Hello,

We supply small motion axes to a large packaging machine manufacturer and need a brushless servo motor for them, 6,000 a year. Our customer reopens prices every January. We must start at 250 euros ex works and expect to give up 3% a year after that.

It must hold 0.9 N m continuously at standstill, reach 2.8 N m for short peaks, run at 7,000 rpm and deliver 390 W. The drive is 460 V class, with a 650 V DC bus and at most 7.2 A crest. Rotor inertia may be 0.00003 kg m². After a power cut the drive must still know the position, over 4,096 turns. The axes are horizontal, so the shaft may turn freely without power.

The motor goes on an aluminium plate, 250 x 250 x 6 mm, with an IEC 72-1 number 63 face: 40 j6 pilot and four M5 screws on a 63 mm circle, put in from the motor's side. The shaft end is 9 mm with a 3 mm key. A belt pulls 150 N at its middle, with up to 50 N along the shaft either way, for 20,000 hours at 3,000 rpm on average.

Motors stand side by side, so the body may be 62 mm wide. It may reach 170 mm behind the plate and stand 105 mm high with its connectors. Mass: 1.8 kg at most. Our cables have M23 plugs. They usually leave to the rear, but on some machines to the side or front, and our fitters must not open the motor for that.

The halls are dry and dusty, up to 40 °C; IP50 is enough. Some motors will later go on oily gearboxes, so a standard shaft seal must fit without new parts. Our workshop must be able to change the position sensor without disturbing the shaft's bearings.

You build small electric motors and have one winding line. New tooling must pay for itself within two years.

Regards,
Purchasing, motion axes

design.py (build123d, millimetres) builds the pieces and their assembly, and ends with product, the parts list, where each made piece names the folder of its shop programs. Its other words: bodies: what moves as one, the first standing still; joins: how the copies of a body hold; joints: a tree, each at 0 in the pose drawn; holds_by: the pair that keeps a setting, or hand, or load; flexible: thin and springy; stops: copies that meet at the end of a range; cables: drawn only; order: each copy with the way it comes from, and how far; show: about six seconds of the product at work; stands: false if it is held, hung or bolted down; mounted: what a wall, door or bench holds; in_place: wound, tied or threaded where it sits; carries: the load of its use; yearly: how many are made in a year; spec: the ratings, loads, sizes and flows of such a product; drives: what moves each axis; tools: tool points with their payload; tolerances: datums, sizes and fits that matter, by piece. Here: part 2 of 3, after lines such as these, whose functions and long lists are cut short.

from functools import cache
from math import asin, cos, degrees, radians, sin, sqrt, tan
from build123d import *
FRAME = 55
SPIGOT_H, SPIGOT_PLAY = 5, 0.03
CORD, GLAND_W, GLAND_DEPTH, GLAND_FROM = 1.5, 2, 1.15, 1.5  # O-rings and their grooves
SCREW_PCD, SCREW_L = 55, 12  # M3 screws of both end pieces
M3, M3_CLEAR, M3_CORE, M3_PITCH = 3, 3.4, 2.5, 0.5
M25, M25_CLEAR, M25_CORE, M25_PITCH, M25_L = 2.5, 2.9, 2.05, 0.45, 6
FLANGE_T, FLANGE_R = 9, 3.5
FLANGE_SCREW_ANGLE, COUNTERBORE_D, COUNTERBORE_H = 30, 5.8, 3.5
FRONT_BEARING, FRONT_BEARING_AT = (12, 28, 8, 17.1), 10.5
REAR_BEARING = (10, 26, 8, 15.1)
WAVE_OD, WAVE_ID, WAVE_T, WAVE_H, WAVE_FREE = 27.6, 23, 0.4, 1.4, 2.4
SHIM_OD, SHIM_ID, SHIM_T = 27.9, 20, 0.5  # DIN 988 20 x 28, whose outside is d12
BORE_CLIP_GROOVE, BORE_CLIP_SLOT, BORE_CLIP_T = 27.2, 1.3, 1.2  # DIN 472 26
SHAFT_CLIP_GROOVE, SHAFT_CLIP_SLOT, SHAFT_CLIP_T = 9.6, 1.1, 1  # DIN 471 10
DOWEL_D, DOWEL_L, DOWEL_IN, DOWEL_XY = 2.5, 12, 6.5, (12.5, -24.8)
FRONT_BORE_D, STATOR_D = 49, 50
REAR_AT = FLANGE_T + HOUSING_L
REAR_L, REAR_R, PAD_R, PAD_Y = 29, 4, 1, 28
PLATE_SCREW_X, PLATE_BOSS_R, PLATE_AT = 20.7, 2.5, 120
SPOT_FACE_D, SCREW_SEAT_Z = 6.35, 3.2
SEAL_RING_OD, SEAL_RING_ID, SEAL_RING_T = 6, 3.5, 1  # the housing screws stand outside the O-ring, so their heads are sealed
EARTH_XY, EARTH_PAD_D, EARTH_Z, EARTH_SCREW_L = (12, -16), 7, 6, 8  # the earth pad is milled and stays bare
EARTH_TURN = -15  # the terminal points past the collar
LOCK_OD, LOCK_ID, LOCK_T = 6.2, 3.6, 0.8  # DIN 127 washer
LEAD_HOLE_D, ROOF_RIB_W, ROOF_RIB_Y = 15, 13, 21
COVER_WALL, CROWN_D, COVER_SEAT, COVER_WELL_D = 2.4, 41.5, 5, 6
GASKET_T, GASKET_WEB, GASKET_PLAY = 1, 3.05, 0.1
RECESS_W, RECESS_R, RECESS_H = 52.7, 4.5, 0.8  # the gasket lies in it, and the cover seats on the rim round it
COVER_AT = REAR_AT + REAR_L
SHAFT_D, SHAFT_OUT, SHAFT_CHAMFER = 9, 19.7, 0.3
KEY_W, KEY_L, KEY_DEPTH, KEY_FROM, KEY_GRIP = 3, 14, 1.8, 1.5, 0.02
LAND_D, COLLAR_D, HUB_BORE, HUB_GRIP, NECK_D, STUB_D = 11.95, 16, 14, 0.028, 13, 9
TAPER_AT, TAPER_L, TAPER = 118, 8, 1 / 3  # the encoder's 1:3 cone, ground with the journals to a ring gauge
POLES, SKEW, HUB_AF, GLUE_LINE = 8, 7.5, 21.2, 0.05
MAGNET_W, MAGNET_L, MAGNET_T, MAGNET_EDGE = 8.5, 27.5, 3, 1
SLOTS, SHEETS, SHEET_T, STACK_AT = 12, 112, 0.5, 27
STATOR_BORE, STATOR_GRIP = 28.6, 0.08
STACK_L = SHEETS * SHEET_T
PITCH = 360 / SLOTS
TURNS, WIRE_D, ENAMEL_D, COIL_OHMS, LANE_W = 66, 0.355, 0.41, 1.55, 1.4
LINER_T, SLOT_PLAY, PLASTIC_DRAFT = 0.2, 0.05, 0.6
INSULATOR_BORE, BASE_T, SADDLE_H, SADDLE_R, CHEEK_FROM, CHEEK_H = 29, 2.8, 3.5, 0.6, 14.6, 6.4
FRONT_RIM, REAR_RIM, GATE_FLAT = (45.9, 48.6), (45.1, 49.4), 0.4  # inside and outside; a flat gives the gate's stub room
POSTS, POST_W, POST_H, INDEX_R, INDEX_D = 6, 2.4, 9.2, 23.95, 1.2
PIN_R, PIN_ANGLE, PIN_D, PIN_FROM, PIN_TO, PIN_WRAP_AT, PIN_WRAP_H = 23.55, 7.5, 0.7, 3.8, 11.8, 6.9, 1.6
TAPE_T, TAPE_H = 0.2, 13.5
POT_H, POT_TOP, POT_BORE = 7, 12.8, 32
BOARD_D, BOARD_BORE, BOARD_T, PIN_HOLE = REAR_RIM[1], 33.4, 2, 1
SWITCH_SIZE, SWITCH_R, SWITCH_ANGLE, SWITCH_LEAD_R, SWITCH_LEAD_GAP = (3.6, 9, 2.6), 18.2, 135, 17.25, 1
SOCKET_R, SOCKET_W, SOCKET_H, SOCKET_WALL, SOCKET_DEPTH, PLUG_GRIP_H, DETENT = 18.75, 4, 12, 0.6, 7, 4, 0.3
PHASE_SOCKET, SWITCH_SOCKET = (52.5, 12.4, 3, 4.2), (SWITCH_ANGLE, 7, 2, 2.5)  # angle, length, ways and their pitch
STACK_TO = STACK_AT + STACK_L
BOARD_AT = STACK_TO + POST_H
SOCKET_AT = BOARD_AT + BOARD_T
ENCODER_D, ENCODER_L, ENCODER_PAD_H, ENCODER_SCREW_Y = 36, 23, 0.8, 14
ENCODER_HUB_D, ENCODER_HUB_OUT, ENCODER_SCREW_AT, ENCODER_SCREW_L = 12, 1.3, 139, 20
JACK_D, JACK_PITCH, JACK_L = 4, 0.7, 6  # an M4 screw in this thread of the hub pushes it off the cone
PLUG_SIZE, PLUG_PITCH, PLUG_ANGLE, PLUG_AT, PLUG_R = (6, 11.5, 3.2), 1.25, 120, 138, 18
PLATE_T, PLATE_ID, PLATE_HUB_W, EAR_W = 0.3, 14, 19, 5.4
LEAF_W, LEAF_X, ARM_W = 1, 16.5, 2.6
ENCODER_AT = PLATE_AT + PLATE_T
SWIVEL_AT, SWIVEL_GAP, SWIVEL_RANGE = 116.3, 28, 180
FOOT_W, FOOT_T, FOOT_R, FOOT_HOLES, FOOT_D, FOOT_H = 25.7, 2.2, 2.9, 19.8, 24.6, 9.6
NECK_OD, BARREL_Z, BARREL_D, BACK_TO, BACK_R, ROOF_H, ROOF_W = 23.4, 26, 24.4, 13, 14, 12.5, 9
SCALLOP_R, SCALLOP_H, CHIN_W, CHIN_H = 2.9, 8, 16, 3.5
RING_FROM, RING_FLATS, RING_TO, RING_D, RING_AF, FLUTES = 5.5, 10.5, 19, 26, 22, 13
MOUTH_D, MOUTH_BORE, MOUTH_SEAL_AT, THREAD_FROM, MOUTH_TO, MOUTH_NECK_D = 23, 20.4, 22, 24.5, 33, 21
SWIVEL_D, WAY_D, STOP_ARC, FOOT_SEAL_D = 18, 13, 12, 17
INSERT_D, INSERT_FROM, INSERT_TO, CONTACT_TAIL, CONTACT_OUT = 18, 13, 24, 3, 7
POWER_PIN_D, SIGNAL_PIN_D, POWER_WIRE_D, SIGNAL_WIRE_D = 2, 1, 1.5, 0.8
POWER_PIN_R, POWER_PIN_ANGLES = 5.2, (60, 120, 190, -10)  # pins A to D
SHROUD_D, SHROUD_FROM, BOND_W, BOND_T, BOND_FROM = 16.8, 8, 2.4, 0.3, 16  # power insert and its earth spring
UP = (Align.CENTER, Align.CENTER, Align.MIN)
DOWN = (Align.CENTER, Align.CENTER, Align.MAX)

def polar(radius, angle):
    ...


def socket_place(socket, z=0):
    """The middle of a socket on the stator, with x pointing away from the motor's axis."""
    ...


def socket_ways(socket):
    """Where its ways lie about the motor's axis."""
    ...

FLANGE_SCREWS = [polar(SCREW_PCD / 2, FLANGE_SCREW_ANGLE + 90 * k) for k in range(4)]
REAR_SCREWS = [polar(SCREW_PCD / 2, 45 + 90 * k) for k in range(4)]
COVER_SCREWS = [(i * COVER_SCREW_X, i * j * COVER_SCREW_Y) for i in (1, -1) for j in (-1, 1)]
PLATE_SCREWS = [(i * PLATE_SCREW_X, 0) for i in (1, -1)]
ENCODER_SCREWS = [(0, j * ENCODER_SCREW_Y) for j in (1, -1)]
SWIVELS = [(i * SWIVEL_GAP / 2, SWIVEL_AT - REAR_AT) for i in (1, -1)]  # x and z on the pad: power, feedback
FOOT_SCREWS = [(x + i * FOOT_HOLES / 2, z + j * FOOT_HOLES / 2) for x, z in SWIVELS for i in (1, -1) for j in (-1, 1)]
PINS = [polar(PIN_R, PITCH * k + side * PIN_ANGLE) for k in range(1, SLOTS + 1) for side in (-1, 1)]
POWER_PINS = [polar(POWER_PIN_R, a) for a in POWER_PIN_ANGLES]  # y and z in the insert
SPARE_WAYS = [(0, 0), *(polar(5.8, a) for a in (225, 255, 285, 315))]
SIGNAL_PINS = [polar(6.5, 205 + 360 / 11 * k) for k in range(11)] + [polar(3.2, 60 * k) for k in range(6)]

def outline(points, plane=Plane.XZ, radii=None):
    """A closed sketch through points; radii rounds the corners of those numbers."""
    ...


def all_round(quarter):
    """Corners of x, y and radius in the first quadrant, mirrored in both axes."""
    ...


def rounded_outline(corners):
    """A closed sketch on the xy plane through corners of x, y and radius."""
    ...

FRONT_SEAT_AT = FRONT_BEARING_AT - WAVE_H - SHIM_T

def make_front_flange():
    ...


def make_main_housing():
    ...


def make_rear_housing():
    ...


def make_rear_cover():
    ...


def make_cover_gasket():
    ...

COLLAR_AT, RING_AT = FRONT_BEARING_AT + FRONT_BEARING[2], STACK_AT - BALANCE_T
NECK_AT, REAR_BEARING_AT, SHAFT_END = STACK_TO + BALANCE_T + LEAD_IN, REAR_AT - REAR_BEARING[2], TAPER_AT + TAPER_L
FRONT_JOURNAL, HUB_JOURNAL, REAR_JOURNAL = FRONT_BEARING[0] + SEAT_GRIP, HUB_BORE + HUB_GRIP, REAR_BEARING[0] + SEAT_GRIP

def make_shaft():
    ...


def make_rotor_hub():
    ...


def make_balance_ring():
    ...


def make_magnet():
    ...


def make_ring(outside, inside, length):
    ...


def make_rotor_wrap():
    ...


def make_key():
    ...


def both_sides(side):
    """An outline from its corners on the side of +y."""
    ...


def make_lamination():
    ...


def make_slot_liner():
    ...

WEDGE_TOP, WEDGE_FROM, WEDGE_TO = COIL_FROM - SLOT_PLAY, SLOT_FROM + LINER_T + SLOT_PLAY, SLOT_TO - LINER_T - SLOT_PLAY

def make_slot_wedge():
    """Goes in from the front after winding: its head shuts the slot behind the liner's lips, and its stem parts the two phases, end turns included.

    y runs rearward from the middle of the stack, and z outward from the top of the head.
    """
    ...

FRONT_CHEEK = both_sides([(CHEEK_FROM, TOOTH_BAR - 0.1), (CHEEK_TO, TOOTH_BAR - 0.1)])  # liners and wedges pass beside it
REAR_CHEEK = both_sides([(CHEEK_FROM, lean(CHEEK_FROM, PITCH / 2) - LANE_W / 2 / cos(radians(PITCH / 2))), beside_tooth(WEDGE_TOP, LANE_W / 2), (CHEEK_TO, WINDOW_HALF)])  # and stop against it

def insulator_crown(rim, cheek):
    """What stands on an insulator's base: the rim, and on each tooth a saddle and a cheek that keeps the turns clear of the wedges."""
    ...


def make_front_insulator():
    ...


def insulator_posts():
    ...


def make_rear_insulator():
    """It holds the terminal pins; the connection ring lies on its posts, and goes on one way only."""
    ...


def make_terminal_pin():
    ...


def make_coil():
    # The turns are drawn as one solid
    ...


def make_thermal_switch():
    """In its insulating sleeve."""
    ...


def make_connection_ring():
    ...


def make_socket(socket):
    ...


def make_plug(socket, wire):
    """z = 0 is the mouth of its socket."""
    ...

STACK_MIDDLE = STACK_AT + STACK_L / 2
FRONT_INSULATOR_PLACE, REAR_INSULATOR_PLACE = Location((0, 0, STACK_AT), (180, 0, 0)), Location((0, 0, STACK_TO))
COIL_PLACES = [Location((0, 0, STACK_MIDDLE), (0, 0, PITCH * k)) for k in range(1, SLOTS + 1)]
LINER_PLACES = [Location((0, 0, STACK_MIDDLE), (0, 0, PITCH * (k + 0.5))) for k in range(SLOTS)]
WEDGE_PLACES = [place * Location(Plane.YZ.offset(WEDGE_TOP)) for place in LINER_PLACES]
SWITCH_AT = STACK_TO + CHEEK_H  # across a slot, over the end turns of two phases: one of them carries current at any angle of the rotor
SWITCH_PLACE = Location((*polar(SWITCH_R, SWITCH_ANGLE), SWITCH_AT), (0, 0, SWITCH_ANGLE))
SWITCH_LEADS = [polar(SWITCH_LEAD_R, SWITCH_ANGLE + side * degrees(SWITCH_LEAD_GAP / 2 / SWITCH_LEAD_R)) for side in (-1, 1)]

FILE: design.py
def make_potting():
    """What the resin fills, under vacuum, between the housing and a mandrel in the bore: the slots' mouths, both end windings and the connection ring."""
    # It also fills the small voids in the slots and round the tape
    bore, in_rim, outside = STATOR_BORE / 2, REAR_RIM[0] / 2 + 0.4, BOARD_D / 2
    mouth = [(bore + SLOT_PLAY, LANE_W / 2), (WEDGE_FROM, LANE_W / 2)]
    lead_in = [(bore, BASE_T), (bore, POT_H - 0.8), (bore + 0.6, POT_H)]
    with BuildPart() as front:
        revolve(outline([*lead_in, (FRONT_BORE_D / 2, POT_H), (FRONT_BORE_D / 2, BASE_T)]), Axis.Z)
        add(insulator_crown(FRONT_RIM, FRONT_CHEEK), mode=Mode.SUBTRACT)
    with BuildPart() as rear:
        revolve(outline([*lead_in, (POT_BORE / 2, POT_H), (POT_BORE / 2, POT_TOP), (outside, POT_TOP), (outside, POST_H + BOARD_T), (BOARD_BORE / 2, POST_H + BOARD_T),
                         (BOARD_BORE / 2, POST_H), (outside, POST_H), (outside, CHEEK_H), (in_rim, CHEEK_H), (in_rim, BASE_T)]), Axis.Z)
        add(insulator_crown(REAR_RIM, REAR_CHEEK), mode=Mode.SUBTRACT)
        add(insulator_posts(), mode=Mode.SUBTRACT)
        for places, d, start, end in ((PINS, PIN_D + 0.04, PIN_FROM, PIN_TO), ([(INDEX_R, 0)], INDEX_D, POST_H, PIN_TO)):
            with Locations(*[(x, y, start) for x, y in places]):
                Cylinder(d / 2, end - start, align=UP, mode=Mode.SUBTRACT)
        with BuildSketch(Plane.XY.offset(POST_H + BOARD_T)):
            for socket in (PHASE_SOCKET, SWITCH_SOCKET):
                with Locations(socket_place(socket)):
                    RectangleRounded(SOCKET_W, socket[1], 0.8)
        extrude(amount=SOCKET_H, mode=Mode.SUBTRACT)
        with Locations(*[(x, y, CHEEK_H + 1) for x, y in SWITCH_LEADS]):
            Cylinder(SIGNAL_WIRE_D / 2, POST_H, align=UP, mode=Mode.SUBTRACT)
    with BuildPart() as resin:
        for place, cap in ((FRONT_INSULATOR_PLACE, front), (REAR_INSULATOR_PLACE, rear)):
            with Locations(place):
                add(cap.part)
        for places, piece in ((COIL_PLACES, make_coil()), (WEDGE_PLACES, make_slot_wedge()), ([SWITCH_PLACE], make_thermal_switch())):
            with Locations(*places):
                add(piece, mode=Mode.SUBTRACT)
        with BuildSketch(Plane.XY.offset(STACK_AT - BASE_T)):
            with PolarLocations(0, SLOTS, PITCH / 2):
                Polygon(*both_sides(mouth), align=None)
        extrude(amount=STACK_L + 2 * BASE_T)
    return resin.part


# ---------------------------------------------------------------- Encoder


def plate_corners():
    """The spring plate's outline: a frame of thin leaves, with two ears for the housing and two for the encoder."""
    e, x, y = EAR_W / 2, LEAF_X + LEAF_W / 2, ENCODER_SCREW_Y + LEAF_W / 2
    return all_round([(PLATE_SCREW_X + e, e, e - 0.1), (x, e, 0.5), (x, y, 1), (e, y, 0.5), (e, ENCODER_SCREW_Y + e, 1.5)])


def plate_windows():
    """The four windows between the leaves and the stiff cross that joins the frame's corners."""
    e, x, y, hub, slope = EAR_W / 2, LEAF_X - LEAF_W / 2, ENCODER_SCREW_Y - LEAF_W / 2, PLATE_HUB_W / 2, ENCODER_SCREW_Y / LEAF_X
    arm = ARM_W / 2 * sqrt(1 + slope**2)
    side = [(x, slope * x - arm, 0.4), (hub, slope * hub - arm, 1)]
    side = side + [(u, -v, r) for u, v, r in side[::-1]]
    top = [((hub - arm) / slope, hub, 1), ((y - arm) / slope, y, 0.4), (e, y, 0.5), (e, ENCODER_SCREW_Y - e, 1.5)]
    top = top + [(-u, v, r) for u, v, r in top[::-1]]
    return [[(way * u, way * v, r) for u, v, r in opening] for opening in (side, top) for way in (1, -1)]


def make_spring_plate():
    """Keeps the encoder's body from turning; the leaves bend to let it follow the shaft's run-out and end play."""
    with BuildPart() as plate:
        extrude(rounded_outline(plate_corners()), PLATE_T, dir=(0, 0, 1))
        for opening in plate_windows():
            extrude(rounded_outline(opening), PLATE_T, dir=(0, 0, 1), mode=Mode.SUBTRACT)
        Hole(PLATE_ID / 2)
        with Locations(*PLATE_SCREWS, *ENCODER_SCREWS):
            Hole(M25_CLEAR / 2)
    return plate.part


ENCODER_COLLAR = (3, 7, 16)  # from, to and diameter of the collar that carries the code disc


def make_encoder_body():
    bore, (a, b, d) = ENCODER_HUB_D / 2 + 0.05, ENCODER_COLLAR
    r, seam = ENCODER_D / 2, ENCODER_L / 2
    section = [(bore, ENCODER_PAD_H), (r - 0.5, ENCODER_PAD_H), (r, ENCODER_PAD_H + 0.5), (r, seam), (r - 0.4, seam + 0.4), (r - 0.4, ENCODER_L), (bore, ENCODER_L),
               (bore, b + 0.05), (d / 2 + 0.05, b + 0.05), (d / 2 + 0.05, a - 0.05), (bore, a - 0.05)]
    with BuildPart() as body:
        revolve(outline(section, radii={5: 1.2}), Axis.Z)
        with Locations(*ENCODER_SCREWS):
            Cylinder(2.7, ENCODER_PAD_H, align=UP)
            Cylinder(M25 / 2, M25_L + 1, align=UP, mode=Mode.SUBTRACT)
        with Locations(Location((*polar(PLUG_R, PLUG_ANGLE), PLUG_AT - ENCODER_AT), (0, 0, PLUG_ANGLE))):  # the keyed socket
            Box(2 * PLUG_SIZE[0], *PLUG_SIZE[1:], mode=Mode.SUBTRACT)
            with Locations((0, 0, PLUG_SIZE[2] / 2)):
                Box(2 * PLUG_SIZE[0], 2, 1.2, mode=Mode.SUBTRACT)
    return body.part


def make_encoder_hub():
    r, (a, b, d), seat, end = ENCODER_HUB_D / 2, ENCODER_COLLAR, ENCODER_SCREW_AT - ENCODER_AT, SHAFT_END - ENCODER_AT + 1
    mouth, throat = ((STUB_D - TAPER * (z + ENCODER_AT - TAPER_AT)) / 2 for z in (-ENCODER_HUB_OUT, end))
    section = [(mouth, -ENCODER_HUB_OUT), (r, -ENCODER_HUB_OUT), (r, a), (d / 2, a), (d / 2, b), (r, b), (r, ENCODER_L - 0.5), (3, ENCODER_L - 0.5), (3, seat),
               (JACK_D / 2, seat), (JACK_D / 2, seat - JACK_L), (JACK_D / 2 + 0.25, seat - JACK_L), (JACK_D / 2 + 0.25, end), (throat, end)]
    with BuildPart() as hub:
        revolve(outline(section), Axis.Z)
    return hub.part


def make_encoder_plug():
    with BuildPart() as plug:
        with Locations((-PLUG_SIZE[0] / 2, 0, 0)):
            Box(*PLUG_SIZE)
            with Locations((0, 0, PLUG_SIZE[2] / 2)):
                Box(PLUG_SIZE[0], 2, 1.2)  # key
        with BuildSketch(Plane.YZ):
            with GridLocations(PLUG_PITCH, 0, 8, 1):
                Circle(SIGNAL_WIRE_D / 2 + 0.05)
        extrude(amount=-1, mode=Mode.SUBTRACT)
    return plug.part


# ---------------------------------------------------------------- Connectors

BARREL = Plane((0, 0, BARREL_Z), x_dir=(0, 1, 0), z_dir=(1, 0, 0))
STOP_TO, STOP_H = SWIVEL_D / 2 + 1.3, 1.5


def make_connector_foot():
    bore, pilot, seal = SWIVEL_D / 2 + 0.05, LEAD_HOLE_D / 2 - 0.1, FOOT_SEAL_D / 2
    with BuildPart() as foot:
        with BuildSketch():
            RectangleRounded(FOOT_W, FOOT_W, FOOT_R)
            with GridLocations(FOOT_HOLES, FOOT_HOLES, 2, 2):
                Circle(M25_CLEAR / 2, mode=Mode.SUBTRACT)
        extrude(amount=FOOT_T)
        fillet(foot.faces().sort_by(Axis.Z)[-1].outer_wire().edges(), 0.4)
        collar = [(0, -1.5), (pilot - 0.3, -1.5), (pilot, -1.2), (pilot, FOOT_T), (FOOT_D / 2, FOOT_T), (FOOT_D / 2, FOOT_H), (0, FOOT_H)]
        revolve(outline(collar, radii={5: 0.4}), Axis.Z)
        with Locations((0, 0, FOOT_T)), GridLocations(FOOT_HOLES, FOOT_HOLES, 2, 2):  # scallops over the screws
            Cylinder(SCALLOP_R, FOOT_H, align=UP, mode=Mode.SUBTRACT)
        socket = [(0, -1.5), (WAY_D / 2, -1.5), (WAY_D / 2, 3), (bore, 3), (bore, 4.45), (bore + 0.6, 4.45), (bore + 0.6, 6.05), (bore, 6.05), (bore, FOOT_H), (0, FOOT_H)]
        revolve(outline(socket), Axis.Z, mode=Mode.SUBTRACT)
        revolve(outline([(seal, 0), (seal + GLAND_W, 0), (seal + GLAND_W, GLAND_DEPTH), (seal, GLAND_DEPTH)]), Axis.Z, mode=Mode.SUBTRACT)
        track = [(bore - 1, FOOT_H - STOP_H - 0.1), (STOP_TO + 0.1, FOOT_H - STOP_H - 0.1), (STOP_TO + 0.1, FOOT_H), (bore - 1, FOOT_H)]
        revolve(outline(track, Plane.XZ.rotated((0, 0, -STOP_ARC / 2))), Axis.Z, SWIVEL_RANGE + STOP_ARC, mode=Mode.SUBTRACT)  # for the stop key
    return foot.part


def make_connector_elbow():
    r, seam = SWIVEL_D / 2, FOOT_H + 0.05
    with BuildPart() as chin:  # the round back runs down into the neck
        with Locations((BACK_R - BACK_TO, 0, seam + 0.5)):
            Cone(BACK_R - BACK_TO + NECK_OD / 2 - 0.1, BACK_R, CHIN_H, align=UP)
            with Locations((0, 0, CHIN_H)):
                Cylinder(BACK_R, BARREL_Z / 2, align=UP)
        Box(2 * BACK_R, CHIN_W, BARREL_Z, align=(Align.MAX, Align.CENTER, Align.MIN), mode=Mode.INTERSECT)
    with BuildPart() as elbow:
        with BuildSketch(BARREL.offset(-BACK_TO)):
            Circle(BARREL_D / 2)
            Polygon((-8.2, 8.8), (8.2, 8.8), (ROOF_W / 2, ROOF_H), (-ROOF_W / 2, ROOF_H), align=None)
            with Locations((0, 3.5)):
                Rectangle(BARREL_D, 0.8)  # bead along each side
        extrude(amount=BACK_TO + RING_FROM)
        with BuildSketch():  # the round back
            with Locations((BACK_R - BACK_TO, 0)):
                Circle(BACK_R)
        extrude(amount=2 * BARREL_Z, mode=Mode.INTERSECT)
        with BuildSketch(BARREL.offset(RING_FROM)):
            Circle(RING_D / 2)
            Polygon((-8.8, 9), (8.8, 9), (ROOF_W / 2, ROOF_H + 0.3), (-ROOF_W / 2, ROOF_H + 0.3), align=None)
            with Locations((0, ROOF_H)):
                Rectangle(RING_D, 2, align=(Align.CENTER, Align.MIN), mode=Mode.SUBTRACT)
        extrude(amount=RING_TO - RING_FROM)
        with BuildSketch(BARREL.offset(RING_FROM)):  # spanner flats
            with GridLocations(RING_AF + 4, 0, 2, 1):
                Rectangle(4, RING_D)
        extrude(amount=RING_FLATS - RING_FROM, mode=Mode.SUBTRACT)
        with BuildSketch(BARREL.offset(RING_FLATS + 1.5)):  # grip flutes
            with PolarLocations(RING_D / 2 + 2.8, FLUTES, 150, 260):
                Circle(3)
        extrude(amount=RING_TO - RING_FLATS - 2.5, mode=Mode.SUBTRACT)
        with BuildSketch(BARREL.offset(RING_FROM - 2.5)):  # latch pips
            with Locations(*[polar(BARREL_D / 2 - 0.5, a) for a in (-15, 35, 145, 195)]):
                Circle(1.2)
        extrude(amount=2.5)
        neck = [(0, 3.05), (r, 3.05), (r, 4.5), (r + 0.55, 4.5), (r + 0.55, 6), (r, 6), (r, seam), (NECK_OD / 2, seam), (NECK_OD / 2, BARREL_Z - 2), (0, BARREL_Z - 2)]
        revolve(outline(neck, radii={7: 0.4}), Axis.Z)
        add(chin.part)
        with Locations((-FOOT_HOLES / 2, 0, FOOT_H)), GridLocations(0, FOOT_HOLES, 1, 2):  # the foot's scallops run on up the neck
            Cylinder(SCALLOP_R, SCALLOP_H, align=UP, mode=Mode.SUBTRACT)
        key = [(r - 1, FOOT_H - STOP_H), (STOP_TO, FOOT_H - STOP_H), (STOP_TO, seam), (r - 1, seam)]
        revolve(outline(key, Plane.XZ.rotated((0, 0, -STOP_ARC / 2))), Axis.Z, STOP_ARC)
        Cylinder(WAY_D / 2, BARREL_Z, align=UP, mode=Mode.SUBTRACT)
        with BuildSketch(BARREL.offset(-WAY_D / 2 - 0.5)):
            Circle(INSERT_D / 2 - 0.5)
        extrude(amount=RING_TO + WAY_D, mode=Mode.SUBTRACT)
        with BuildSketch(BARREL.offset(INSERT_FROM)):
            Circle(MOUTH_BORE / 2)
        extrude(amount=RING_TO, mode=Mode.SUBTRACT)
    return elbow.part


def make_connector_mouth():
    """The plated shell that the plug's M23 x 1 nut screws on; z is the distance from the swivel."""
    r, neck, bore, seat = MOUTH_D / 2, MOUTH_NECK_D / 2, MOUTH_BORE / 2, INSERT_D / 2
    section = [(seat, INSERT_FROM), (bore, INSERT_FROM), (bore, RING_TO), (r, RING_TO), (r, MOUTH_SEAL_AT - GLAND_W / 2), (neck, MOUTH_SEAL_AT - GLAND_W / 2),
               (neck, MOUTH_SEAL_AT + GLAND_W / 2), (r - 0.5, MOUTH_SEAL_AT + GLAND_W / 2), (r, THREAD_FROM), (r, MOUTH_TO - 0.6), (r - 0.6, MOUTH_TO),
               (bore, MOUTH_TO), (bore, INSERT_TO), (seat, INSERT_TO)]
    with BuildPart() as mouth:
        revolve(outline(section), Axis.Z)
        with Locations((0, bore, INSERT_TO)):
            Box(1.8, 1.2, CONTACT_OUT + 1, align=UP)  # coding key
    return mouth.part


def make_insert(ways, shrouded=False):
    with BuildPart() as insert:
        with Locations((0, 0, INSERT_FROM)):
            Cylinder(INSERT_D / 2, INSERT_TO - INSERT_FROM, align=UP)
            if shrouded:
                Cylinder(SHROUD_D / 2, INSERT_FROM - SHROUD_FROM, align=DOWN)
        for places, d in ways:
            with Locations(*places):
                Hole(d / 2, INSERT_TO)
    return insert.part


EARTH_PIN = Location((*POWER_PINS[3], 0), (0, 0, POWER_PIN_ANGLES[3]))


def make_power_insert():
    """Its shroud covers the crimps; a pocket beside the earth pin takes the earth spring."""
    with BuildPart() as insert:
        add(make_insert([(POWER_PINS, POWER_PIN_D + 0.8), (SPARE_WAYS, SIGNAL_PIN_D + 0.8)], shrouded=True))
        with Locations(EARTH_PIN * Location((0, 0, BOND_FROM))):
            Box(INSERT_D / 2, BOND_W, INSERT_TO - BOND_FROM - 1, align=(Align.MIN, Align.CENTER, Align.MIN), mode=Mode.SUBTRACT)
    return insert.part


def make_earth_spring():
    """Part of the power receptacle: squeezed between the earth pin and the bare inside of the shell, it bonds the shell to earth."""
    pin, shell, top = POWER_PIN_D / 2 + 0.4 - 0.03, sqrt(INSERT_D**2 - BOND_W**2) / 2 - POWER_PIN_R + 0.03, INSERT_TO - 1.5
    section = [(pin, top), (pin, BOND_FROM), (shell, BOND_FROM), (shell, top), (shell - BOND_T, top), (shell - BOND_T, BOND_FROM + BOND_T), (pin + BOND_T, BOND_FROM + BOND_T), (pin + BOND_T, top)]
    with BuildPart() as spring:
        extrude(outline(section, radii={1: 1, 2: 1, 5: 1 - BOND_T, 6: 1 - BOND_T}), BOND_W / 2, both=True)
    return spring.part


def make_feedback_insert():
    return make_insert([(SIGNAL_PINS, SIGNAL_PIN_D + 0.8)])


def make_contact(d):
    tail, tip, barrel = INSERT_FROM - CONTACT_TAIL, INSERT_TO + CONTACT_OUT, d / 2 + 0.4
    section = [(0, tail + 2), (barrel - 0.4, tail + 2), (barrel - 0.4, tail), (barrel, tail), (barrel, INSERT_TO), (d / 2, INSERT_TO), (d / 2, tip), (0, tip)]
    with BuildPart() as contact:
        revolve(outline(section, radii={6: 0.4 * d}), Axis.Z)
    return contact.part


# ---------------------------------------------------------------- Standard parts


def make_cap_screw(d, length):
    """ISO 4762."""
    head, socket = {M3: (5.5, 2.5), M25: (4.5, 2)}[d]
    with BuildPart() as screw:
        revolve(outline([(0, -length), (0.38 * d, -length), (d / 2, 0.12 * d - length), (d / 2, 0), (head / 2, 0), (head / 2, 0.9 * d), (head / 2 - 0.08 * d, d), (0, d)]), Axis.Z)
        with BuildSketch(Plane.XY.offset(d)):
            RegularPolygon(socket / 2, 6, major_radius=False)
        extrude(amount=-0.55 * d, mode=Mode.SUBTRACT)
    return screw.part


def ball_track(bore, outside, width, play):
    """The room that the balls sweep."""
    with BuildPart() as track:
        with Locations((0, 0, width / 2)):
            Torus((bore + outside) / 4, 0.28 * (outside - bore) / 2 + play)
    return track.part


def make_inner_ring(bore, outside, width, land):
    with BuildPart() as ring:
        add(make_ring(land, bore, width))
        chamfer(ring.edges().filter_by(GeomType.CIRCLE).group_by(SortBy.RADIUS)[0], 0.3)
        add(ball_track(bore, outside, width, 0.02), mode=Mode.SUBTRACT)
    return ring.part


def make_outer_ring(bore, outside, width, land):
    # Balls, cage and shields are drawn as part of it
    r, shield, rim = land / 2 + 0.05, 0.4, outside / 2 - 2.5
    half = [(r, shield), (rim, shield), (rim, 0), (outside / 2 - 0.3, 0), (outside / 2, 0.3)]
    with BuildPart() as ring:
        revolve(outline(half + [(x, width - z) for x, z in half[::-1]]), Axis.Z)
        add(ball_track(bore, outside, width, 0))
    return ring.part


def make_wave_washer():
    """At its fitted height."""
    wave = (WAVE_H - WAVE_T) / 2
    rims = [Edge.make_spline([(*polar(d / 2, a), wave + wave * cos(radians(3 * a))) for a in range(0, 360, 10)], periodic=True) for d in (WAVE_ID, WAVE_OD)]
    with BuildPart() as washer:
        extrude(Face.make_surface_from_curves(*rims), amount=WAVE_T, dir=(0, 0, 1))
    return washer.part


def make_bore_circlip():
    outer, lug, back, hole, gap = BORE_CLIP_GROOVE / 2, 4.7, 2.8, 2, 5.3
    reach, across = outer - lug + hole, gap / 2 + hole
    turn = asin(across / reach)
    with BuildPart() as ring:
        with BuildSketch() as flat:
            Circle(outer + back)
            with Locations((0, -0.2 * back)):
                Circle(outer - 0.8 * back, mode=Mode.SUBTRACT)
            with Locations(Location((0, 0, 0), (0, 0, degrees(turn)))):
                with Locations((-gap / 4, -outer)):
                    Rectangle(2 * hole + gap / 2, 2 * lug)
            mirror(about=Plane.YZ)
            Circle(outer, mode=Mode.INTERSECT)
            Rectangle(gap, 2 * outer, align=(Align.CENTER, Align.MAX), mode=Mode.SUBTRACT)
            fillet(flat.vertices(), 0.2 * back)
            with Locations(*[(side * across, -reach * cos(turn)) for side in (-1, 1)]):
                Circle(hole / 2, mode=Mode.SUBTRACT)
        extrude(amount=BORE_CLIP_T)
    return ring.part


def make_shaft_circlip():
    inner, lug, back, hole, wide, gap = SHAFT_CLIP_GROOVE / 2, 3.3, 1.8, 1.5, 3, 2.4
    across = (gap + wide) / 2
    with BuildPart() as ring:
        with BuildSketch() as flat:
            with Locations((0, 0.2 * back)):
                Circle(inner + 0.8 * back)
            with Locations((-across, -0.6 * inner), (across, -0.6 * inner)):
                Rectangle(wide, inner + lug, align=(Align.CENTER, Align.MAX))
            Circle(inner + lug, mode=Mode.INTERSECT)
            Circle(inner, mode=Mode.SUBTRACT)
            Rectangle(gap, inner + 2 * lug, align=(Align.CENTER, Align.MAX), mode=Mode.SUBTRACT)
            fillet(flat.vertices(), 0.15 * back)
            down = sqrt((inner + lug - hole) ** 2 - across**2)
            with Locations((-across, -down), (across, -down)):
                Circle(hole / 2, mode=Mode.SUBTRACT)
        extrude(amount=SHAFT_CLIP_T)
    return ring.part


def make_o_ring(bore):
    with BuildPart() as ring:
        Torus((bore + CORD) / 2, CORD / 2)
    return ring.part


def make_dowel():
    with BuildPart() as pin:
        Cylinder(DOWEL_D / 2, DOWEL_L, align=UP)
        chamfer(pin.edges().filter_by(GeomType.CIRCLE), 0.3)
    return pin.part


def make_lock_washer():
    """DIN 127 B, pressed flat."""
    with BuildPart() as washer:
        add(make_ring(LOCK_OD, LOCK_ID, LOCK_T))
        with Locations(Location((LOCK_OD / 2, 0, LOCK_T / 2), (30, 0, 0))):
            Box(LOCK_OD / 2, 0.25, 4 * LOCK_T, mode=Mode.SUBTRACT)
    return washer.part


LUG_T, LUG_BARREL_D, LUG_L = 0.75, 3.3, 9


def make_earth_terminal():
    with BuildPart() as terminal:
        with BuildSketch():
            Circle(2.85)
            Rectangle(2.8, 4.8, align=(Align.CENTER, Align.MIN))
            Circle(1.6, mode=Mode.SUBTRACT)
        extrude(amount=LUG_T)
        with BuildSketch(Plane.XZ.offset(-LUG_L)):
            with Locations((0, LUG_BARREL_D / 2)):
                Circle(LUG_BARREL_D / 2)
                Circle(LUG_BARREL_D / 2 - LUG_T, mode=Mode.SUBTRACT)
        extrude(amount=4.8)
    return terminal.part


# ---------------------------------------------------------------- Places

MOTOR = Location(Plane((0, 0, FRAME / 2), x_dir=(0, 1, 0), z_dir=(1, 0, 0)))
FRONT_SEAL_D, REAR_SEAL_D = FRONT_BORE_D - 2.5, STATOR_D - 2.5


def on_axis(z, xy=(0, 0), turn=0, flip=False):
    """A place z behind the mounting face; flipped, the piece's z points forward."""
    return MOTOR * Location((*xy, z), (0, 0, turn)) * Location((0, 0, 0), (180 * flip, 0, 0))


def spot(x, y, z):
    return list((MOTOR * Location((x, y, z))).position)


POWER, FEEDBACK = (Location(spot(x, PAD_Y, REAR_AT + z)) for x, z in SWIVELS)
MAGNET_PLACES = [on_axis(STACK_MIDDLE + way * STACK_L / 4, turn=360 / POLES * k + way * SKEW / 2) * Location((HUB_AF / 2 + GLUE_LINE, 0, 0)) for way in (-1, 1) for k in range(POLES)]


# ---------------------------------------------------------------- Leads


def lead(elbow, pin, d, colour, onward):
    """A wire from a contact, down the elbow and on through the corners onward, with bends of over three diameters."""
    x, z = SWIVELS[elbow == "feedback elbow"]
    z, height, (across, up) = REAR_AT + z, PAD_Y + BARREL_Z + pin[1], (0.65 * v for v in pin)
    corners = [(x + pin[0], height, z + INSERT_FROM - CONTACT_TAIL + 1), (x + across, height, z - up), (x + across, PAD_Y - 2, z - up), *onward(x + across, z - up)]
    corners = [Vector(spot(*c)) for c in corners]
    ways = [(b - a).normalized() for a, b in zip(corners, corners[1:])]
    points = [(corners[0], ways[0])]
    for corner, before, after in zip(corners[1:], ways, ways[1:]):
        reach = max(3.3 * d * tan(radians(before.get_angle(after) / 2)), 0.8)
        points += [(corner - before * reach, before), (corner + after * reach, after)]
    points.append((corners[-1], ways[-1]))
    return {"d": d, "finish": f"{colour} plastic", "through": [[elbow if k < 3 else "stator", list(at), list(way)] for k, (at, way) in enumerate(points)]}


def to_socket(way, level=SWIVEL_AT):
    """Down the encoder room and forward into one way of a plug on the stator."""
    return lambda x, z: [(*way, level), (*way, SOCKET_AT + SOCKET_H + PLUG_GRIP_H - 0.8)]


def to_earth(x, z):
    barrel = Location((*EARTH_XY, REAR_AT + EARTH_Z + LUG_BARREL_D / 2), (0, 0, EARTH_TURN))
    return [(x, 9, z), *(tuple((barrel * Location((0, along))).position) for along in (LUG_L + 6, LUG_L - 3))]


def to_plug(way):
    """Back along the encoder and into one of the eight ways of its plug."""
    (bx, by, _), (px, py, _) = ((Rotation(0, 0, PLUG_ANGLE) * Location((r, (3.5 - way) * PLUG_PITCH))).position for r in (PLUG_R + 3.5, PLUG_R - 0.8))
    return lambda x, z: [(bx, by, z), (bx, by, PLUG_AT), (px, py, PLUG_AT)]


ENCODER_WIRES = [(11, "red"), (1, "white"), (2, "brown"), (3, "pink"), (12, "blue"), (4, "black"), (5, "grey"), (6, "orange")]  # feedback pin and colour
LEADS = [
    *[lead("power elbow", pin, POWER_WIRE_D, colour, to_socket(way)) for pin, way, colour in zip(POWER_PINS, socket_ways(PHASE_SOCKET), ("brown", "black", "blue"))],
    lead("power elbow", POWER_PINS[3], POWER_WIRE_D, "green", to_earth),
    *[lead("feedback elbow", SIGNAL_PINS[pin - 1], SIGNAL_WIRE_D, "yellow", to_socket(way, SWIVEL_AT - 1)) for pin, way in zip((13, 14), socket_ways(SWITCH_SOCKET))],
    *[{"d": SIGNAL_WIRE_D, "finish": "yellow plastic", "through": [["stator", spot(*xy, z), [1, 0, 0]] for z in (SWITCH_AT + SWITCH_SIZE[2], SOCKET_AT)]} for xy in SWITCH_LEADS],
    *[lead("feedback elbow", SIGNAL_PINS[pin - 1], SIGNAL_WIRE_D, colour, to_plug(way)) for way, (pin, colour) in enumerate(ENCODER_WIRES)],
]

if __name__ == "__main__":
    lamination, liner, coil, magnet, balance_ring = make_lamination(), make_slot_liner(), make_coil(), make_magnet(), make_balance_ring()
    foot, elbow, mouth = make_connector_foot(), make_connector_elbow(), make_connector_mouth()
    power_contact, signal_contact, foot_seal, mouth_seal = make_contact(POWER_PIN_D), make_contact(SIGNAL_PIN_D), make_o_ring(FOOT_SEAL_D), make_o_ring(MOUTH_NECK_D)
    wedge, pin, m3_screw, m25_screw = make_slot_wedge(), make_terminal_pin(), make_cap_screw(M3, SCREW_L), make_cap_screw(M25, M25_L)
    seal_ring, barrel = make_ring(SEAL_RING_OD, SEAL_RING_ID, SEAL_RING_T), Location(BARREL)
    assembly = Compound(children=[
        on_axis(FLANGE_T) * make_main_housing(),  # Main housing-1
        on_axis(0) * make_front_flange(),  # Front flange-1
        on_axis(REAR_AT) * make_rear_housing(),  # Rear housing-1
        on_axis(COVER_AT) * make_rear_cover(),  # Rear cover-1
        on_axis(COVER_AT - (RECESS_H + GASKET_T) / 2) * make_cover_gasket(),  # Cover gasket-1
        on_axis(FLANGE_T + GLAND_FROM + GLAND_W / 2) * make_o_ring(FRONT_SEAL_D),  # Front O-ring-1
        on_axis(REAR_AT - GLAND_FROM - GLAND_W / 2) * make_o_ring(REAR_SEAL_D),  # Rear O-ring-1
        on_axis(REAR_AT - DOWEL_IN, DOWEL_XY) * make_dowel(),  # Dowel-1
        *[on_axis(COUNTERBORE_H, xy, flip=True) * m3_screw for xy in FLANGE_SCREWS],  # Flange screw with thread lock
        *[on_axis(REAR_AT + SCREW_SEAT_Z, xy) * seal_ring for xy in REAR_SCREWS],  # Sealing ring
        *[on_axis(REAR_AT + SCREW_SEAT_Z + SEAL_RING_T, xy) * m3_screw for xy in REAR_SCREWS],  # Housing screw with thread lock
        *[on_axis(COVER_AT + COVER_SEAT, xy) * m3_screw for xy in COVER_SCREWS],  # Cover screw with thread lock
        *[on_axis(STACK_AT + SHEET_T * k) * lamination for k in range(SHEETS)],  # Stator lamination
        MOTOR * FRONT_INSULATOR_PLACE * make_front_insulator(),  # Front insulator-1
        MOTOR * REAR_INSULATOR_PLACE * make_rear_insulator(),  # Rear insulator-1
        *[MOTOR * place * liner for place in LINER_PLACES],  # Slot liner
        *[MOTOR * place * coil for place in COIL_PLACES],  # Stator coil
        *[MOTOR * place * wedge for place in WEDGE_PLACES],  # Slot wedge
        *[on_axis(STACK_TO + PIN_FROM, xy) * pin for xy in PINS],  # Terminal pin
        MOTOR * SWITCH_PLACE * make_thermal_switch(),  # Thermal switch-1
        on_axis(BOARD_AT) * make_connection_ring(),  # Connection ring-1
        MOTOR * socket_place(PHASE_SOCKET, SOCKET_AT) * make_socket(PHASE_SOCKET),  # Phase socket-1
        MOTOR * socket_place(SWITCH_SOCKET, SOCKET_AT) * make_socket(SWITCH_SOCKET),  # Thermal socket-1
        MOTOR * socket_place(PHASE_SOCKET, SOCKET_AT + SOCKET_H) * make_plug(PHASE_SOCKET, POWER_WIRE_D),  # Phase plug-1
        MOTOR * socket_place(SWITCH_SOCKET, SOCKET_AT + SOCKET_H) * make_plug(SWITCH_SOCKET, SIGNAL_WIRE_D),  # Thermal plug-1
        on_axis(STACK_TO) * make_ring(BOARD_D + 2 * TAPE_T, BOARD_D, TAPE_H),  # Insulating tape-1
        on_axis(0) * make_potting(),  # Potting-1
        on_axis(0) * make_shaft(),  # Shaft-1
        on_axis(KEY_FROM + KEY_L / 2 - SHAFT_OUT, (SHAFT_D / 2 - KEY_DEPTH, 0)) * make_key(),  # Key-1
        on_axis(STACK_MIDDLE) * make_rotor_hub(),  # Rotor hub-1
        *[on_axis(z) * balance_ring for z in (RING_AT, STACK_TO)],  # Balance ring
        *[place * magnet for place in MAGNET_PLACES],  # Rotor magnet
        on_axis(RING_AT + SHAFT_CHAMFER) * make_rotor_wrap(),  # Rotor wrap-1
        on_axis(FRONT_BEARING_AT) * make_inner_ring(*FRONT_BEARING),  # Front bearing inner ring-1
        on_axis(FRONT_BEARING_AT) * make_outer_ring(*FRONT_BEARING),  # Front bearing outer ring-1
        on_axis(REAR_BEARING_AT) * make_inner_ring(*REAR_BEARING),  # Rear bearing inner ring-1
        on_axis(REAR_BEARING_AT) * make_outer_ring(*REAR_BEARING),  # Rear bearing outer ring-1
        on_axis(FRONT_SEAT_AT) * make_ring(SHIM_OD, SHIM_ID, SHIM_T),  # Shim-1
        on_axis(FRONT_SEAT_AT + SHIM_T) * make_wave_washer(),  # Wave washer-1
        on_axis(REAR_BEARING_AT - BORE_CLIP_T) * make_bore_circlip(),  # Bore circlip-1
        on_axis(REAR_AT) * make_shaft_circlip(),  # Shaft circlip-1
        on_axis(ENCODER_AT) * make_encoder_body(),  # Encoder body-1
        on_axis(ENCODER_AT) * make_encoder_hub(),  # Encoder hub-1
        on_axis(ENCODER_SCREW_AT) * make_cap_screw(M3, ENCODER_SCREW_L),  # Encoder screw with thread lock-1

        on_axis(PLUG_AT, polar(PLUG_R, PLUG_ANGLE), PLUG_ANGLE) * make_encoder_plug(),  # Encoder plug-1
        on_axis(PLATE_AT) * make_spring_plate(),  # Spring plate-1
        *[on_axis(PLATE_AT, xy, flip=True) * m25_screw for xy in ENCODER_SCREWS],  # Plate screw with thread lock
        *[on_axis(ENCODER_AT, xy) * m25_screw for xy in PLATE_SCREWS],  # Plate screw with thread lock
        on_axis(REAR_AT + EARTH_Z, EARTH_XY, EARTH_TURN) * make_earth_terminal(),  # Earth terminal-1
        on_axis(REAR_AT + EARTH_Z + LUG_T, EARTH_XY) * make_lock_washer(),  # Spring lock washer-1
        on_axis(REAR_AT + EARTH_Z + LUG_T + LOCK_T, EARTH_XY) * make_cap_screw(M3, EARTH_SCREW_L),  # Earth screw-1
        POWER * foot,  # Power connector foot-1
        POWER * elbow,  # Power connector elbow-1
        POWER * barrel * mouth,  # Power connector mouth-1
        POWER * barrel * make_power_insert(),  # Power connector insert-1
        *[POWER * barrel * Location(xy) * power_contact for xy in POWER_PINS],  # Power contact
        POWER * barrel * EARTH_PIN * make_earth_spring(),  # Earth spring-1
        FEEDBACK * Location((0, 0, 0), (0, 0, 180)) * foot,  # Feedback connector foot-1
        FEEDBACK * elbow,  # Feedback connector elbow-1
        FEEDBACK * barrel * mouth,  # Feedback connector mouth-1
        FEEDBACK * barrel * make_feedback_insert(),  # Feedback connector insert-1
        *[FEEDBACK * barrel * Location(xy) * signal_contact for xy in SIGNAL_PINS],  # Signal contact
        *[place * Location((0, 0, GLAND_DEPTH / 2)) * foot_seal for place in (POWER, FEEDBACK)],  # Foot O-ring
        *[place * barrel * Location((0, 0, MOUTH_SEAL_AT)) * mouth_seal for place in (POWER, FEEDBACK)],  # Mouth O-ring
        *[Location(spot(x, PAD_Y + FOOT_T, REAR_AT + z)) * m25_screw for x, z in FOOT_SCREWS],  # Connector screw with thread lock
    ])


def copies(name, count):
    return [f"{name}-{k + 1}" for k in range(count)]


def put(names, way, travel):
    return {"put": names if isinstance(names, list) else [names], "from": way, "travel": travel}


def connector_pieces(name, bought, grams):
    return {
        f"{name} connector foot": {"bought": bought, "material": "zinc", "finish": PAINT, "grams": 14},
        f"{name} connector elbow": {"bought": bought, "material": "zinc", "finish": PAINT, "grams": grams},
        f"{name} connector mouth": {"bought": bought, "material": "brass", "finish": "nickel", "grams": 15},
        f"{name} connector insert": {"bought": bought, "material": "PA6-GF30 V0", "finish": "black plastic", "grams": 3.5},
    }


FRONT, REAR, ABOVE = [-1, 0, 0], [1, 0, 0], [0, 0, 1]
PAINT = "#1d1d20 paint"
POWER_SOCKET = "M23 angled power receptacle with friction swivel and stop, 9 ways, earth pin bonded to the shell, 630 V 20 A"
FEEDBACK_SOCKET = "M23 angled signal receptacle with friction swivel and stop, 17 ways, 125 V 7 A"
ENCODER = "absolute multi-turn optical encoder 36 mm, 128 sin/cos periods, 4096 turns, RS-485, 7-12 V 60 mA, hub for a 1:3 cone with M4 back-off thread"
SHEET_NAMES, LINERS, COILS, MAGNETS = copies("Stator lamination", SHEETS), copies("Slot liner", SLOTS), copies("Stator coil", SLOTS), copies("Rotor magnet", 2 * POLES)
WEDGES, PIN_NAMES, INWARD = copies("Slot wedge", SLOTS), copies("Terminal pin", len(PINS)), [0, *polar(-8, SWITCH_ANGLE)]
PLATE_SCREW_NAMES, FOOT_SCREW_NAMES = copies("Plate screw with thread lock", 4), copies("Connector screw with thread lock", 8)
POWER_ELBOW = ["Power connector elbow-1", "Power connector mouth-1", "Power connector insert-1", "Earth spring-1", *copies("Power contact", len(POWER_PINS))]
FEEDBACK_ELBOW = ["Feedback connector elbow-1", "Feedback connector mouth-1", "Feedback connector insert-1", *copies("Signal contact", len(SIGNAL_PINS))]
GENERAL, FACE_Y = "ISO 2768-mK", FRAME / 2 - 1
STATOR_SEAT, REAR_SEAT = [STATOR_D / 2, 0, STACK_MIDDLE - FLANGE_T], [REAR_JOURNAL / 2, 0, REAR_BEARING_AT + 4]
FRONT_SPIGOT, REAR_SPIGOT = [(FRONT_BORE_D - SPIGOT_PLAY) / 2, 0, FLANGE_T + GLAND_FROM / 2], [(STATOR_D - SPIGOT_PLAY) / 2, 0, -GLAND_FROM / 2]

product = {
    "name": "Brushless servo motor, 55 mm flange",
    "yearly": 6000,
    "pieces": {
        "Main housing": {"folder": "main_housing", "material": "aluminium 6063-T6", "finish": PAINT},
        "Front flange": {"folder": "front_flange", "material": "aluminium A380", "finish": "aluminium"},
        # Painted outside only: the earth pad, the connector pad and the joint faces are masked and stay bare
        "Rear housing": {"folder": "rear_housing", "material": "aluminium A380", "finish": PAINT, "inside": "aluminium"},
        "Rear cover": {"folder": "rear_cover", "material": "aluminium A380", "finish": PAINT},
        "Cover gasket": {"folder": "cover_gasket", "material": "rubber FKM", "finish": "black rubber"},
        "Stator lamination": {"folder": "stator_lamination", "material": "electrical steel M400-50A", "finish": "steel"},
        "Front insulator": {"folder": "front_insulator", "material": "PPS-GF40", "finish": "#d9cfae plastic"},
        "Rear insulator": {"folder": "rear_insulator", "material": "PPS-GF40", "finish": "#d9cfae plastic"},
        "Slot wedge": {"folder": "slot_wedge", "material": "PPS-GF40", "finish": "#d9cfae plastic"},
        "Slot liner": {"folder": "slot_liner", "material": "PET", "finish": "white plastic"},  # PEN, the class F polyester, cut and folded like PET
        "Connection ring": {"folder": "connection_ring", "material": "FR4", "finish": "green"},
        "Shaft": {"folder": "shaft", "material": "alloy steel 42CrMo4", "finish": "bright steel"},  # the seal's land is induction-hardened to 55 HRC, then ground
        "Rotor hub": {"folder": "rotor_hub", "material": "steel C45", "finish": "steel"},
        "Balance ring": {"folder": "balance_ring", "material": "brass C360", "finish": "brass"},
        "Spring plate": {"folder": "spring_plate", "material": "stainless spring steel 301", "finish": "stainless steel"},
        "Stator coil": {"bought": f"enamelled copper winding wire {WIRE_D} mm, grade 2, class H, inverter duty, {TURNS} turns, {COIL_OHMS} ohm", "material": "copper", "finish": "copper", "grams": 8},
        "Terminal pin": {"bought": f"tinned brass terminal pin {PIN_D} x {PIN_TO - PIN_FROM:.0f} with a star-swaged shank", "material": "brass", "finish": "tin", "grams": 0.03},
        "Insulating tape": {"bought": "polyimide adhesive tape 0.065 thick, class H, three laps", "material": "polyimide", "finish": "#c07a1e plastic", "grams": 0.6},
        "Potting": {"bought": "two-part epoxy resin for vacuum potting, class F", "material": "epoxy resin", "finish": "clear", "grams": 25},
        "Thermal switch": {"bought": "bimetal thermal switch for windings, opens at 140 C, contacts 250 V 2 A, sleeve and leads with reinforced insulation, proved at 4 kV",
                           "material": "PPS-GF40", "finish": "white plastic", "grams": 0.5},
        "Phase socket": {"bought": "keyed surface-mount header, 3 ways, pitch 4.2, 630 V 9 A", "material": "PPS-GF40", "finish": "black plastic", "grams": 1},
        "Phase plug": {"bought": "keyed crimp plug with detent, 3 ways, pitch 4.2, 630 V 9 A, for 130 C", "material": "PA6-GF30 V0", "finish": "white plastic", "grams": 0.8},
        "Thermal socket": {"bought": "keyed crimp socket, 2 ways, pitch 2.5, 3 A", "material": "PPS-GF40", "finish": "black plastic", "grams": 0.5},
        "Thermal plug": {"bought": "keyed crimp plug with detent, 2 ways, pitch 2.5, 3 A, for 130 C", "material": "PA6-GF30 V0", "finish": "white plastic", "grams": 0.4},
        "Rotor magnet": {"bought": f"NdFeB loaf magnet N42UH {MAGNET_L} x {MAGNET_W} x {MAGNET_T} ground to 0.05, nickel plated", "material": "neodymium magnet", "finish": "nickel", "grams": 4.2},
        "Rotor wrap": {"bought": "aramid yarn with epoxy resin", "material": "aramid", "finish": "#c9a94a plastic", "grams": 1.5},  # cured in a sizing sleeve; each rotor passes a ring gauge of 27.9
        "Key": {"bought": "parallel key DIN6885 A 3 x 3 x 14, steel C45", "material": "steel C45", "finish": "bright steel", "grams": 0.9},
        # Both bearings are shielded, with C3 clearance and high-temperature grease
        "Front bearing inner ring": {"bought": "BEARING 6001"},
        "Front bearing outer ring": {"bought": "BEARING 6001"},
        "Rear bearing inner ring": {"bought": "BEARING 6000"},
        "Rear bearing outer ring": {"bought": "BEARING 6000"},
        "Shim": {"bought": "shim ring 20 x 28 x 0.5, steel, DIN 988", "material": "steel strip, cold rolled", "finish": "steel", "grams": 1.2},
        "Wave washer": {"bought": f"wave spring washer for bearing 6001, {WAVE_OD} x {WAVE_ID} x {WAVE_T}, free height {WAVE_FREE}, 70 N at {WAVE_H}",
                        "material": "spring steel", "finish": "bright steel", "grams": 0.58, "flexible": True},
        "Bore circlip": {"bought": "bore circlip DIN 472 26 x 1.2, groove 27.2 x 1.3", "material": "spring steel", "finish": "blackened spring steel", "grams": 1.6},
        "Shaft circlip": {"bought": "shaft circlip DIN 471 10 x 1, groove 9.6 x 1.1", "material": "spring steel", "finish": "blackened spring steel", "grams": 0.43},
        "Encoder body": {"bought": ENCODER, "material": "aluminium", "finish": "aluminium", "grams": 52,
                         "threads": [{"male": False, "d": M25, "pitch": M25_PITCH, "from": [x, y, 0], "to": [x, y, M25_L + 1]} for x, y in ENCODER_SCREWS]},
        "Encoder hub": {"bought": ENCODER, "material": "stainless steel 303", "finish": "stainless steel", "grams": 18,
                        "threads": [{"male": False, "d": JACK_D, "pitch": JACK_PITCH, "from": [0, 0, ENCODER_SCREW_AT - ENCODER_AT], "to": [0, 0, ENCODER_SCREW_AT - ENCODER_AT - JACK_L]}]},
        "Encoder plug": {"bought": "keyed crimp plug, 8 ways, pitch 1.25, 1 A, for 130 C", "material": "PA6-GF30 V0", "finish": "white plastic", "grams": 0.3},
        "Earth terminal": {"bought": "bare crimp ring terminal M3, 0.5-1.5 mm2", "material": "copper, tinned", "finish": "tin", "grams": 0.42},
        **connector_pieces("Power", POWER_SOCKET, 50),
        **connector_pieces("Feedback", FEEDBACK_SOCKET, 50),
        "Power contact": {"bought": POWER_SOCKET, "material": "brass", "finish": "gold", "grams": 0.9},
        "Earth spring": {"bought": POWER_SOCKET, "material": "phosphor bronze", "finish": "nickel", "grams": 0.1, "flexible": True},
        "Signal contact": {"bought": FEEDBACK_SOCKET, "material": "brass", "finish": "gold", "grams": 0.35},
        "Front O-ring": {"bought": f"ORING {FRONT_SEAL_D}x{CORD}", "material": "rubber FKM"},
        "Rear O-ring": {"bought": f"ORING {REAR_SEAL_D}x{CORD}", "material": "rubber FKM"},
        "Foot O-ring": {"bought": f"ORING {FOOT_SEAL_D}x{CORD}", "material": "rubber FKM"},
        "Mouth O-ring": {"bought": f"ORING {MOUTH_NECK_D}x{CORD}", "material": "rubber FKM", "finish": "#b9c4a4 rubber"},
        "Dowel": {"bought": "hardened dowel pin 2.5 m6 x 12, steel, ISO 8734", "material": "hardened steel, 60 HRC", "finish": "ground steel", "grams": 0.46},
        "Sealing ring": {"bought": "flat sealing ring DIN 7603 3.5 x 6 x 1, copper, for M3", "material": "copper", "finish": "copper", "grams": 0.17},
        "Spring lock washer": {"bought": "spring lock washer M3, DIN 127 B, 3.1 x 6.2 x 0.8", "material": "zinc steel", "finish": "zinc steel", "grams": 0.114},
        "Flange screw with thread lock": {"bought": f"ISO4762 M3x{SCREW_L}", "finish": "zinc steel"},
        "Housing screw with thread lock": {"bought": f"ISO4762 M3x{SCREW_L}", "finish": "zinc steel"},
        "Cover screw with thread lock": {"bought": f"ISO4762 M3x{SCREW_L}", "finish": "zinc steel"},
        "Encoder screw with thread lock": {"bought": f"ISO4762 M3x{ENCODER_SCREW_L}", "finish": "zinc steel"},
        "Earth screw": {"bought": f"ISO4762 M3x{EARTH_SCREW_L}", "finish": "zinc steel"},
        "Plate screw with thread lock": {"bought": f"ISO4762 M2.5x{M25_L}", "finish": "zinc steel"},
        "Connector screw with thread lock": {"bought": f"ISO4762 M2.5x{M25_L}", "finish": PAINT},
    },
    "bodies": {
        "stator": ["Main housing-1"],
        "rotor": ["Shaft-1", "Key-1", "Rotor hub-1", *copies("Balance ring", 2), *MAGNETS, "Rotor wrap-1", "Front bearing inner ring-1", "Rear bearing inner ring-1",
                  "Shaft circlip-1", "Encoder hub-1", "Encoder screw with thread lock-1"],
        "power elbow": [*POWER_ELBOW, "Mouth O-ring-1"],
        "feedback elbow": [*FEEDBACK_ELBOW, "Mouth O-ring-2"],
    },
    "joins": [
        *[[sheet, "Main housing-1", "press"] for sheet in SHEET_NAMES],  # the stack is shrunk in, and the potting keys it
        *[[a, b, "glue"] for a, b in zip(SHEET_NAMES, SHEET_NAMES[1:])],  # bonding varnish
        *[[name, "Potting-1", "glue"] for name in ("Main housing-1", "Front insulator-1", "Rear insulator-1", "Thermal switch-1", "Thermal socket-1", "Insulating tape-1",
                                                   *LINERS, *WEDGES, *COILS)],
        *[[pin, "Rear insulator-1", "press"] for pin in PIN_NAMES],
        *[[pin, other, "solder"] for k, pin in enumerate(PIN_NAMES) for other in (COILS[k // 2], "Connection ring-1")],
        ["Phase socket-1", "Connection ring-1", "solder"],
        *[[f"{name} plug-1", f"{name} socket-1", "snap"] for name in ("Phase", "Thermal")],
        *[[name, "Shaft-1", "press"] for name in ("Rotor hub-1", *copies("Balance ring", 2))],  # shrunk on hot
        *[[name, "Shaft-1", "press"] for name in ("Front bearing inner ring-1", "Rear bearing inner ring-1", "Key-1")],
        *[[magnet, "Rotor hub-1", "glue"] for magnet in MAGNETS],
        *[["Rotor wrap-1", ring, "glue"] for ring in copies("Balance ring", 2)],  # its resin also bonds it to the magnets
        ["Rear bearing outer ring-1", "Rear housing-1", "press"],  # a transition fit: shoulder and circlip locate it
        ["Bore circlip-1", "Rear housing-1", "snap"],
        ["Shaft circlip-1", "Shaft-1", "snap"],
        ["Dowel-1", "Main housing-1", "press"],
        ["Encoder plug-1", "Encoder body-1", "press"],  # held by its contacts and a friction latch
    ],
    "joints": [
        {"name": "shaft", "type": "hinge", "on": "stator", "moves": "rotor", "at": spot(0, 0, STACK_MIDDLE), "axis": REAR},
        {"name": "power swivel", "type": "hinge", "on": "stator", "moves": "power elbow", "at": list(POWER.position), "axis": ABOVE, "range": [0, SWIVEL_RANGE],
         "holds_by": ["Power connector elbow-1", "Power connector foot-1"]},
        {"name": "feedback swivel", "type": "hinge", "on": "stator", "moves": "feedback elbow", "at": list(FEEDBACK.position), "axis": ABOVE, "range": [-SWIVEL_RANGE, 0],
         "holds_by": ["Feedback connector elbow-1", "Feedback connector foot-1"]},
    ],
    "stops": [{"joint": f"{name.lower()} swivel", "at": at, "between": [f"{name} connector elbow-1", f"{name} connector foot-1"]}
              for name, far in (("Power", SWIVEL_RANGE), ("Feedback", -SWIVEL_RANGE)) for at in (0, far)],
    "drives": [{"joint": "shaft", "by": ["Stator coil-1", "Rotor magnet-1"], "rated": 0.9, "peak": 2.8, "speed": 7000 * 6, "brake": False}],
    "tools": [{"on": "Shaft-1", "at": spot(0, 0, -SHAFT_OUT / 2), "payload_kg": 15}],
    # Motor rail: 460 V three-phase from the drive's 650 V bus, 2.0 A continuous and 7.2 A peak (crest). Power pins A, B, C, three 0.5 mm2 leads, phase plug and socket,
    # connection ring, twelve coils in star.
    # Earth: power pin D, a 0.5 mm2 lead, ring terminal under a screw and lock washer of its own on a bare, milled pad; the earth spring joins pin D to the connector's shell.
    # Encoder rail: 9 V, 60 mA from the drive on feedback pins 11 and 12; sine on 1 and 2, cosine on 3 and 4, RS-485 on 5 and 6; eight wires to the encoder's plug.
    # Thermal switch: feedback pins 13 and 14, two wires, thermal plug and socket, and the switch's own leads; no copper of the ring belongs to this circuit.
    # The drive removes torque when the switch opens, and limits short overloads by its I2t model. There is no brake, and the stop circuit and the fuses are the drive's.
    "cables": LEADS,  # all are insulated for 600 V; the pigtails are 25 mm longer than drawn, for plugging and for the swivels' half turn
    "order": [
        {"group": "ring", "steps": [{"put": ["Connection ring-1"]}, put("Phase socket-1", REAR, 10)]},
        {"group": "wound stator", "steps": [
            {"put": SHEET_NAMES[:1]}, *[put(sheet, REAR, 5) for sheet in SHEET_NAMES[1:]],
            put("Front insulator-1", FRONT, 10), put("Rear insulator-1", REAR, 10), put(PIN_NAMES, REAR, 10), put(LINERS, FRONT, 70),
            {"put": COILS, "in_place": "wound"}, put(WEDGES, FRONT, 75), put("@ring", REAR, 10),
            # The switch comes with its socket crimped on; they slide in from the bore, one under the ring and one over it
            {"put": ["Thermal switch-1", "Thermal socket-1"], "path": [INWARD, [25, 0, 0]]}, {"put": ["Insulating tape-1"], "in_place": "wound"}]},
        {"group": "rotor", "steps": [
            {"put": ["Shaft-1"]}, put("Balance ring-1", REAR, 110), put("Rotor hub-1", REAR, 105), put("Balance ring-2", REAR, 55),
            *[put(name, list((place * Location((1, 0, 0))).position - place.position), 10) for name, place in zip(MAGNETS, MAGNET_PLACES)],
            {"put": ["Rotor wrap-1"], "in_place": "wound"}, put(["Front bearing inner ring-1", "Front bearing outer ring-1"], FRONT, 40)]},
        {"group": "rear end", "steps": [
            {"put": ["Rear housing-1"]}, put(["Rear bearing inner ring-1", "Rear bearing outer ring-1"], FRONT, 20), put("Bore circlip-1", FRONT, 10), put("Rear O-ring-1", FRONT, 15),
            # A sleeve through the wall's opening backs the inner ring while the shaft is pressed in, so that the balls bear nothing
            put("@rotor", FRONT, 40), put("Shaft circlip-1", REAR, 35)]},
        {"group": "front end", "steps": [{"put": ["Front flange-1"]}, put("Shim-1", REAR, 15), put("Wave washer-1", REAR, 15), put("Front O-ring-1", REAR, 15)]},
        {"group": "encoder", "steps": [{"put": ["Encoder body-1", "Encoder hub-1"]}, put("Spring plate-1", FRONT, 10), put(PLATE_SCREW_NAMES[:2], FRONT, 10)]},
        # The shrinking fixture holds the stator by its two sockets, and is clocked by the dowel
        {"put": ["Main housing-1"]}, put("Dowel-1", REAR, 10), put("@wound stator", REAR, 90), {"put": ["Potting-1"], "in_place": "poured"},
        put("@front end", FRONT, 20), put(copies("Flange screw with thread lock", 4), FRONT, 20),
        # Flange down, the rotor is lowered by the rear housing on a guide rod in the shaft's end thread. The front bearing is wider than the wrap and leads the way;
        # it slides into its seat, and the dowel clocks the wall before the sockets reach their windows
        put("@rear end", REAR, 130), put(copies("Sealing ring", 4), REAR, 30), put(copies("Housing screw with thread lock", 4), REAR, 45), put(copies("Foot O-ring", 2), ABOVE, 10),
        # The connectors come wired as pigtails, whose plugs and earth terminal drop through the holes in the pad
        put(["Power connector foot-1", *POWER_ELBOW], ABOVE, 15), put(["Feedback connector foot-1", *FEEDBACK_ELBOW], ABOVE, 45),
        *[{"put": FOOT_SCREW_NAMES[side], "path": [[0, 0, M25_L + 0.5], [way * 40, 0, 0]]} for way, side in ((-1, slice(0, 8, 2)), (1, slice(1, 8, 2)))],
        put(copies("Mouth O-ring", 2), REAR, 20), put(["Phase plug-1", "Thermal plug-1"], REAR, 35),
        put("Earth terminal-1", REAR, 30), put("Spring lock washer-1", REAR, 30), put("Earth screw-1", REAR, 35),
        put("@encoder", REAR, 25), put("Encoder screw with thread lock-1", REAR, 30), put(PLATE_SCREW_NAMES[2:], REAR, 35),
        put("Encoder plug-1", [0, *polar(1, PLUG_ANGLE)], 15),
        put("Cover gasket-1", REAR, 20), put("Rear cover-1", REAR, 25), put(copies("Cover screw with thread lock", 4), REAR, 30), put("Key-1", [0, 1, 0], 10),
    ],
    "show": [
        {"move": {"power swivel": 90, "feedback swivel": -90}, "seconds": 1},
        {"move": {"power swivel": 0, "feedback swivel": 0}, "seconds": 1},
        {"move": {"shaft": 90}, "seconds": 0.7},
        {"move": {"shaft": -90}, "seconds": 0.8},
        {"move": {"shaft": 1440}, "seconds": 2.5, "steady": True},
    ],
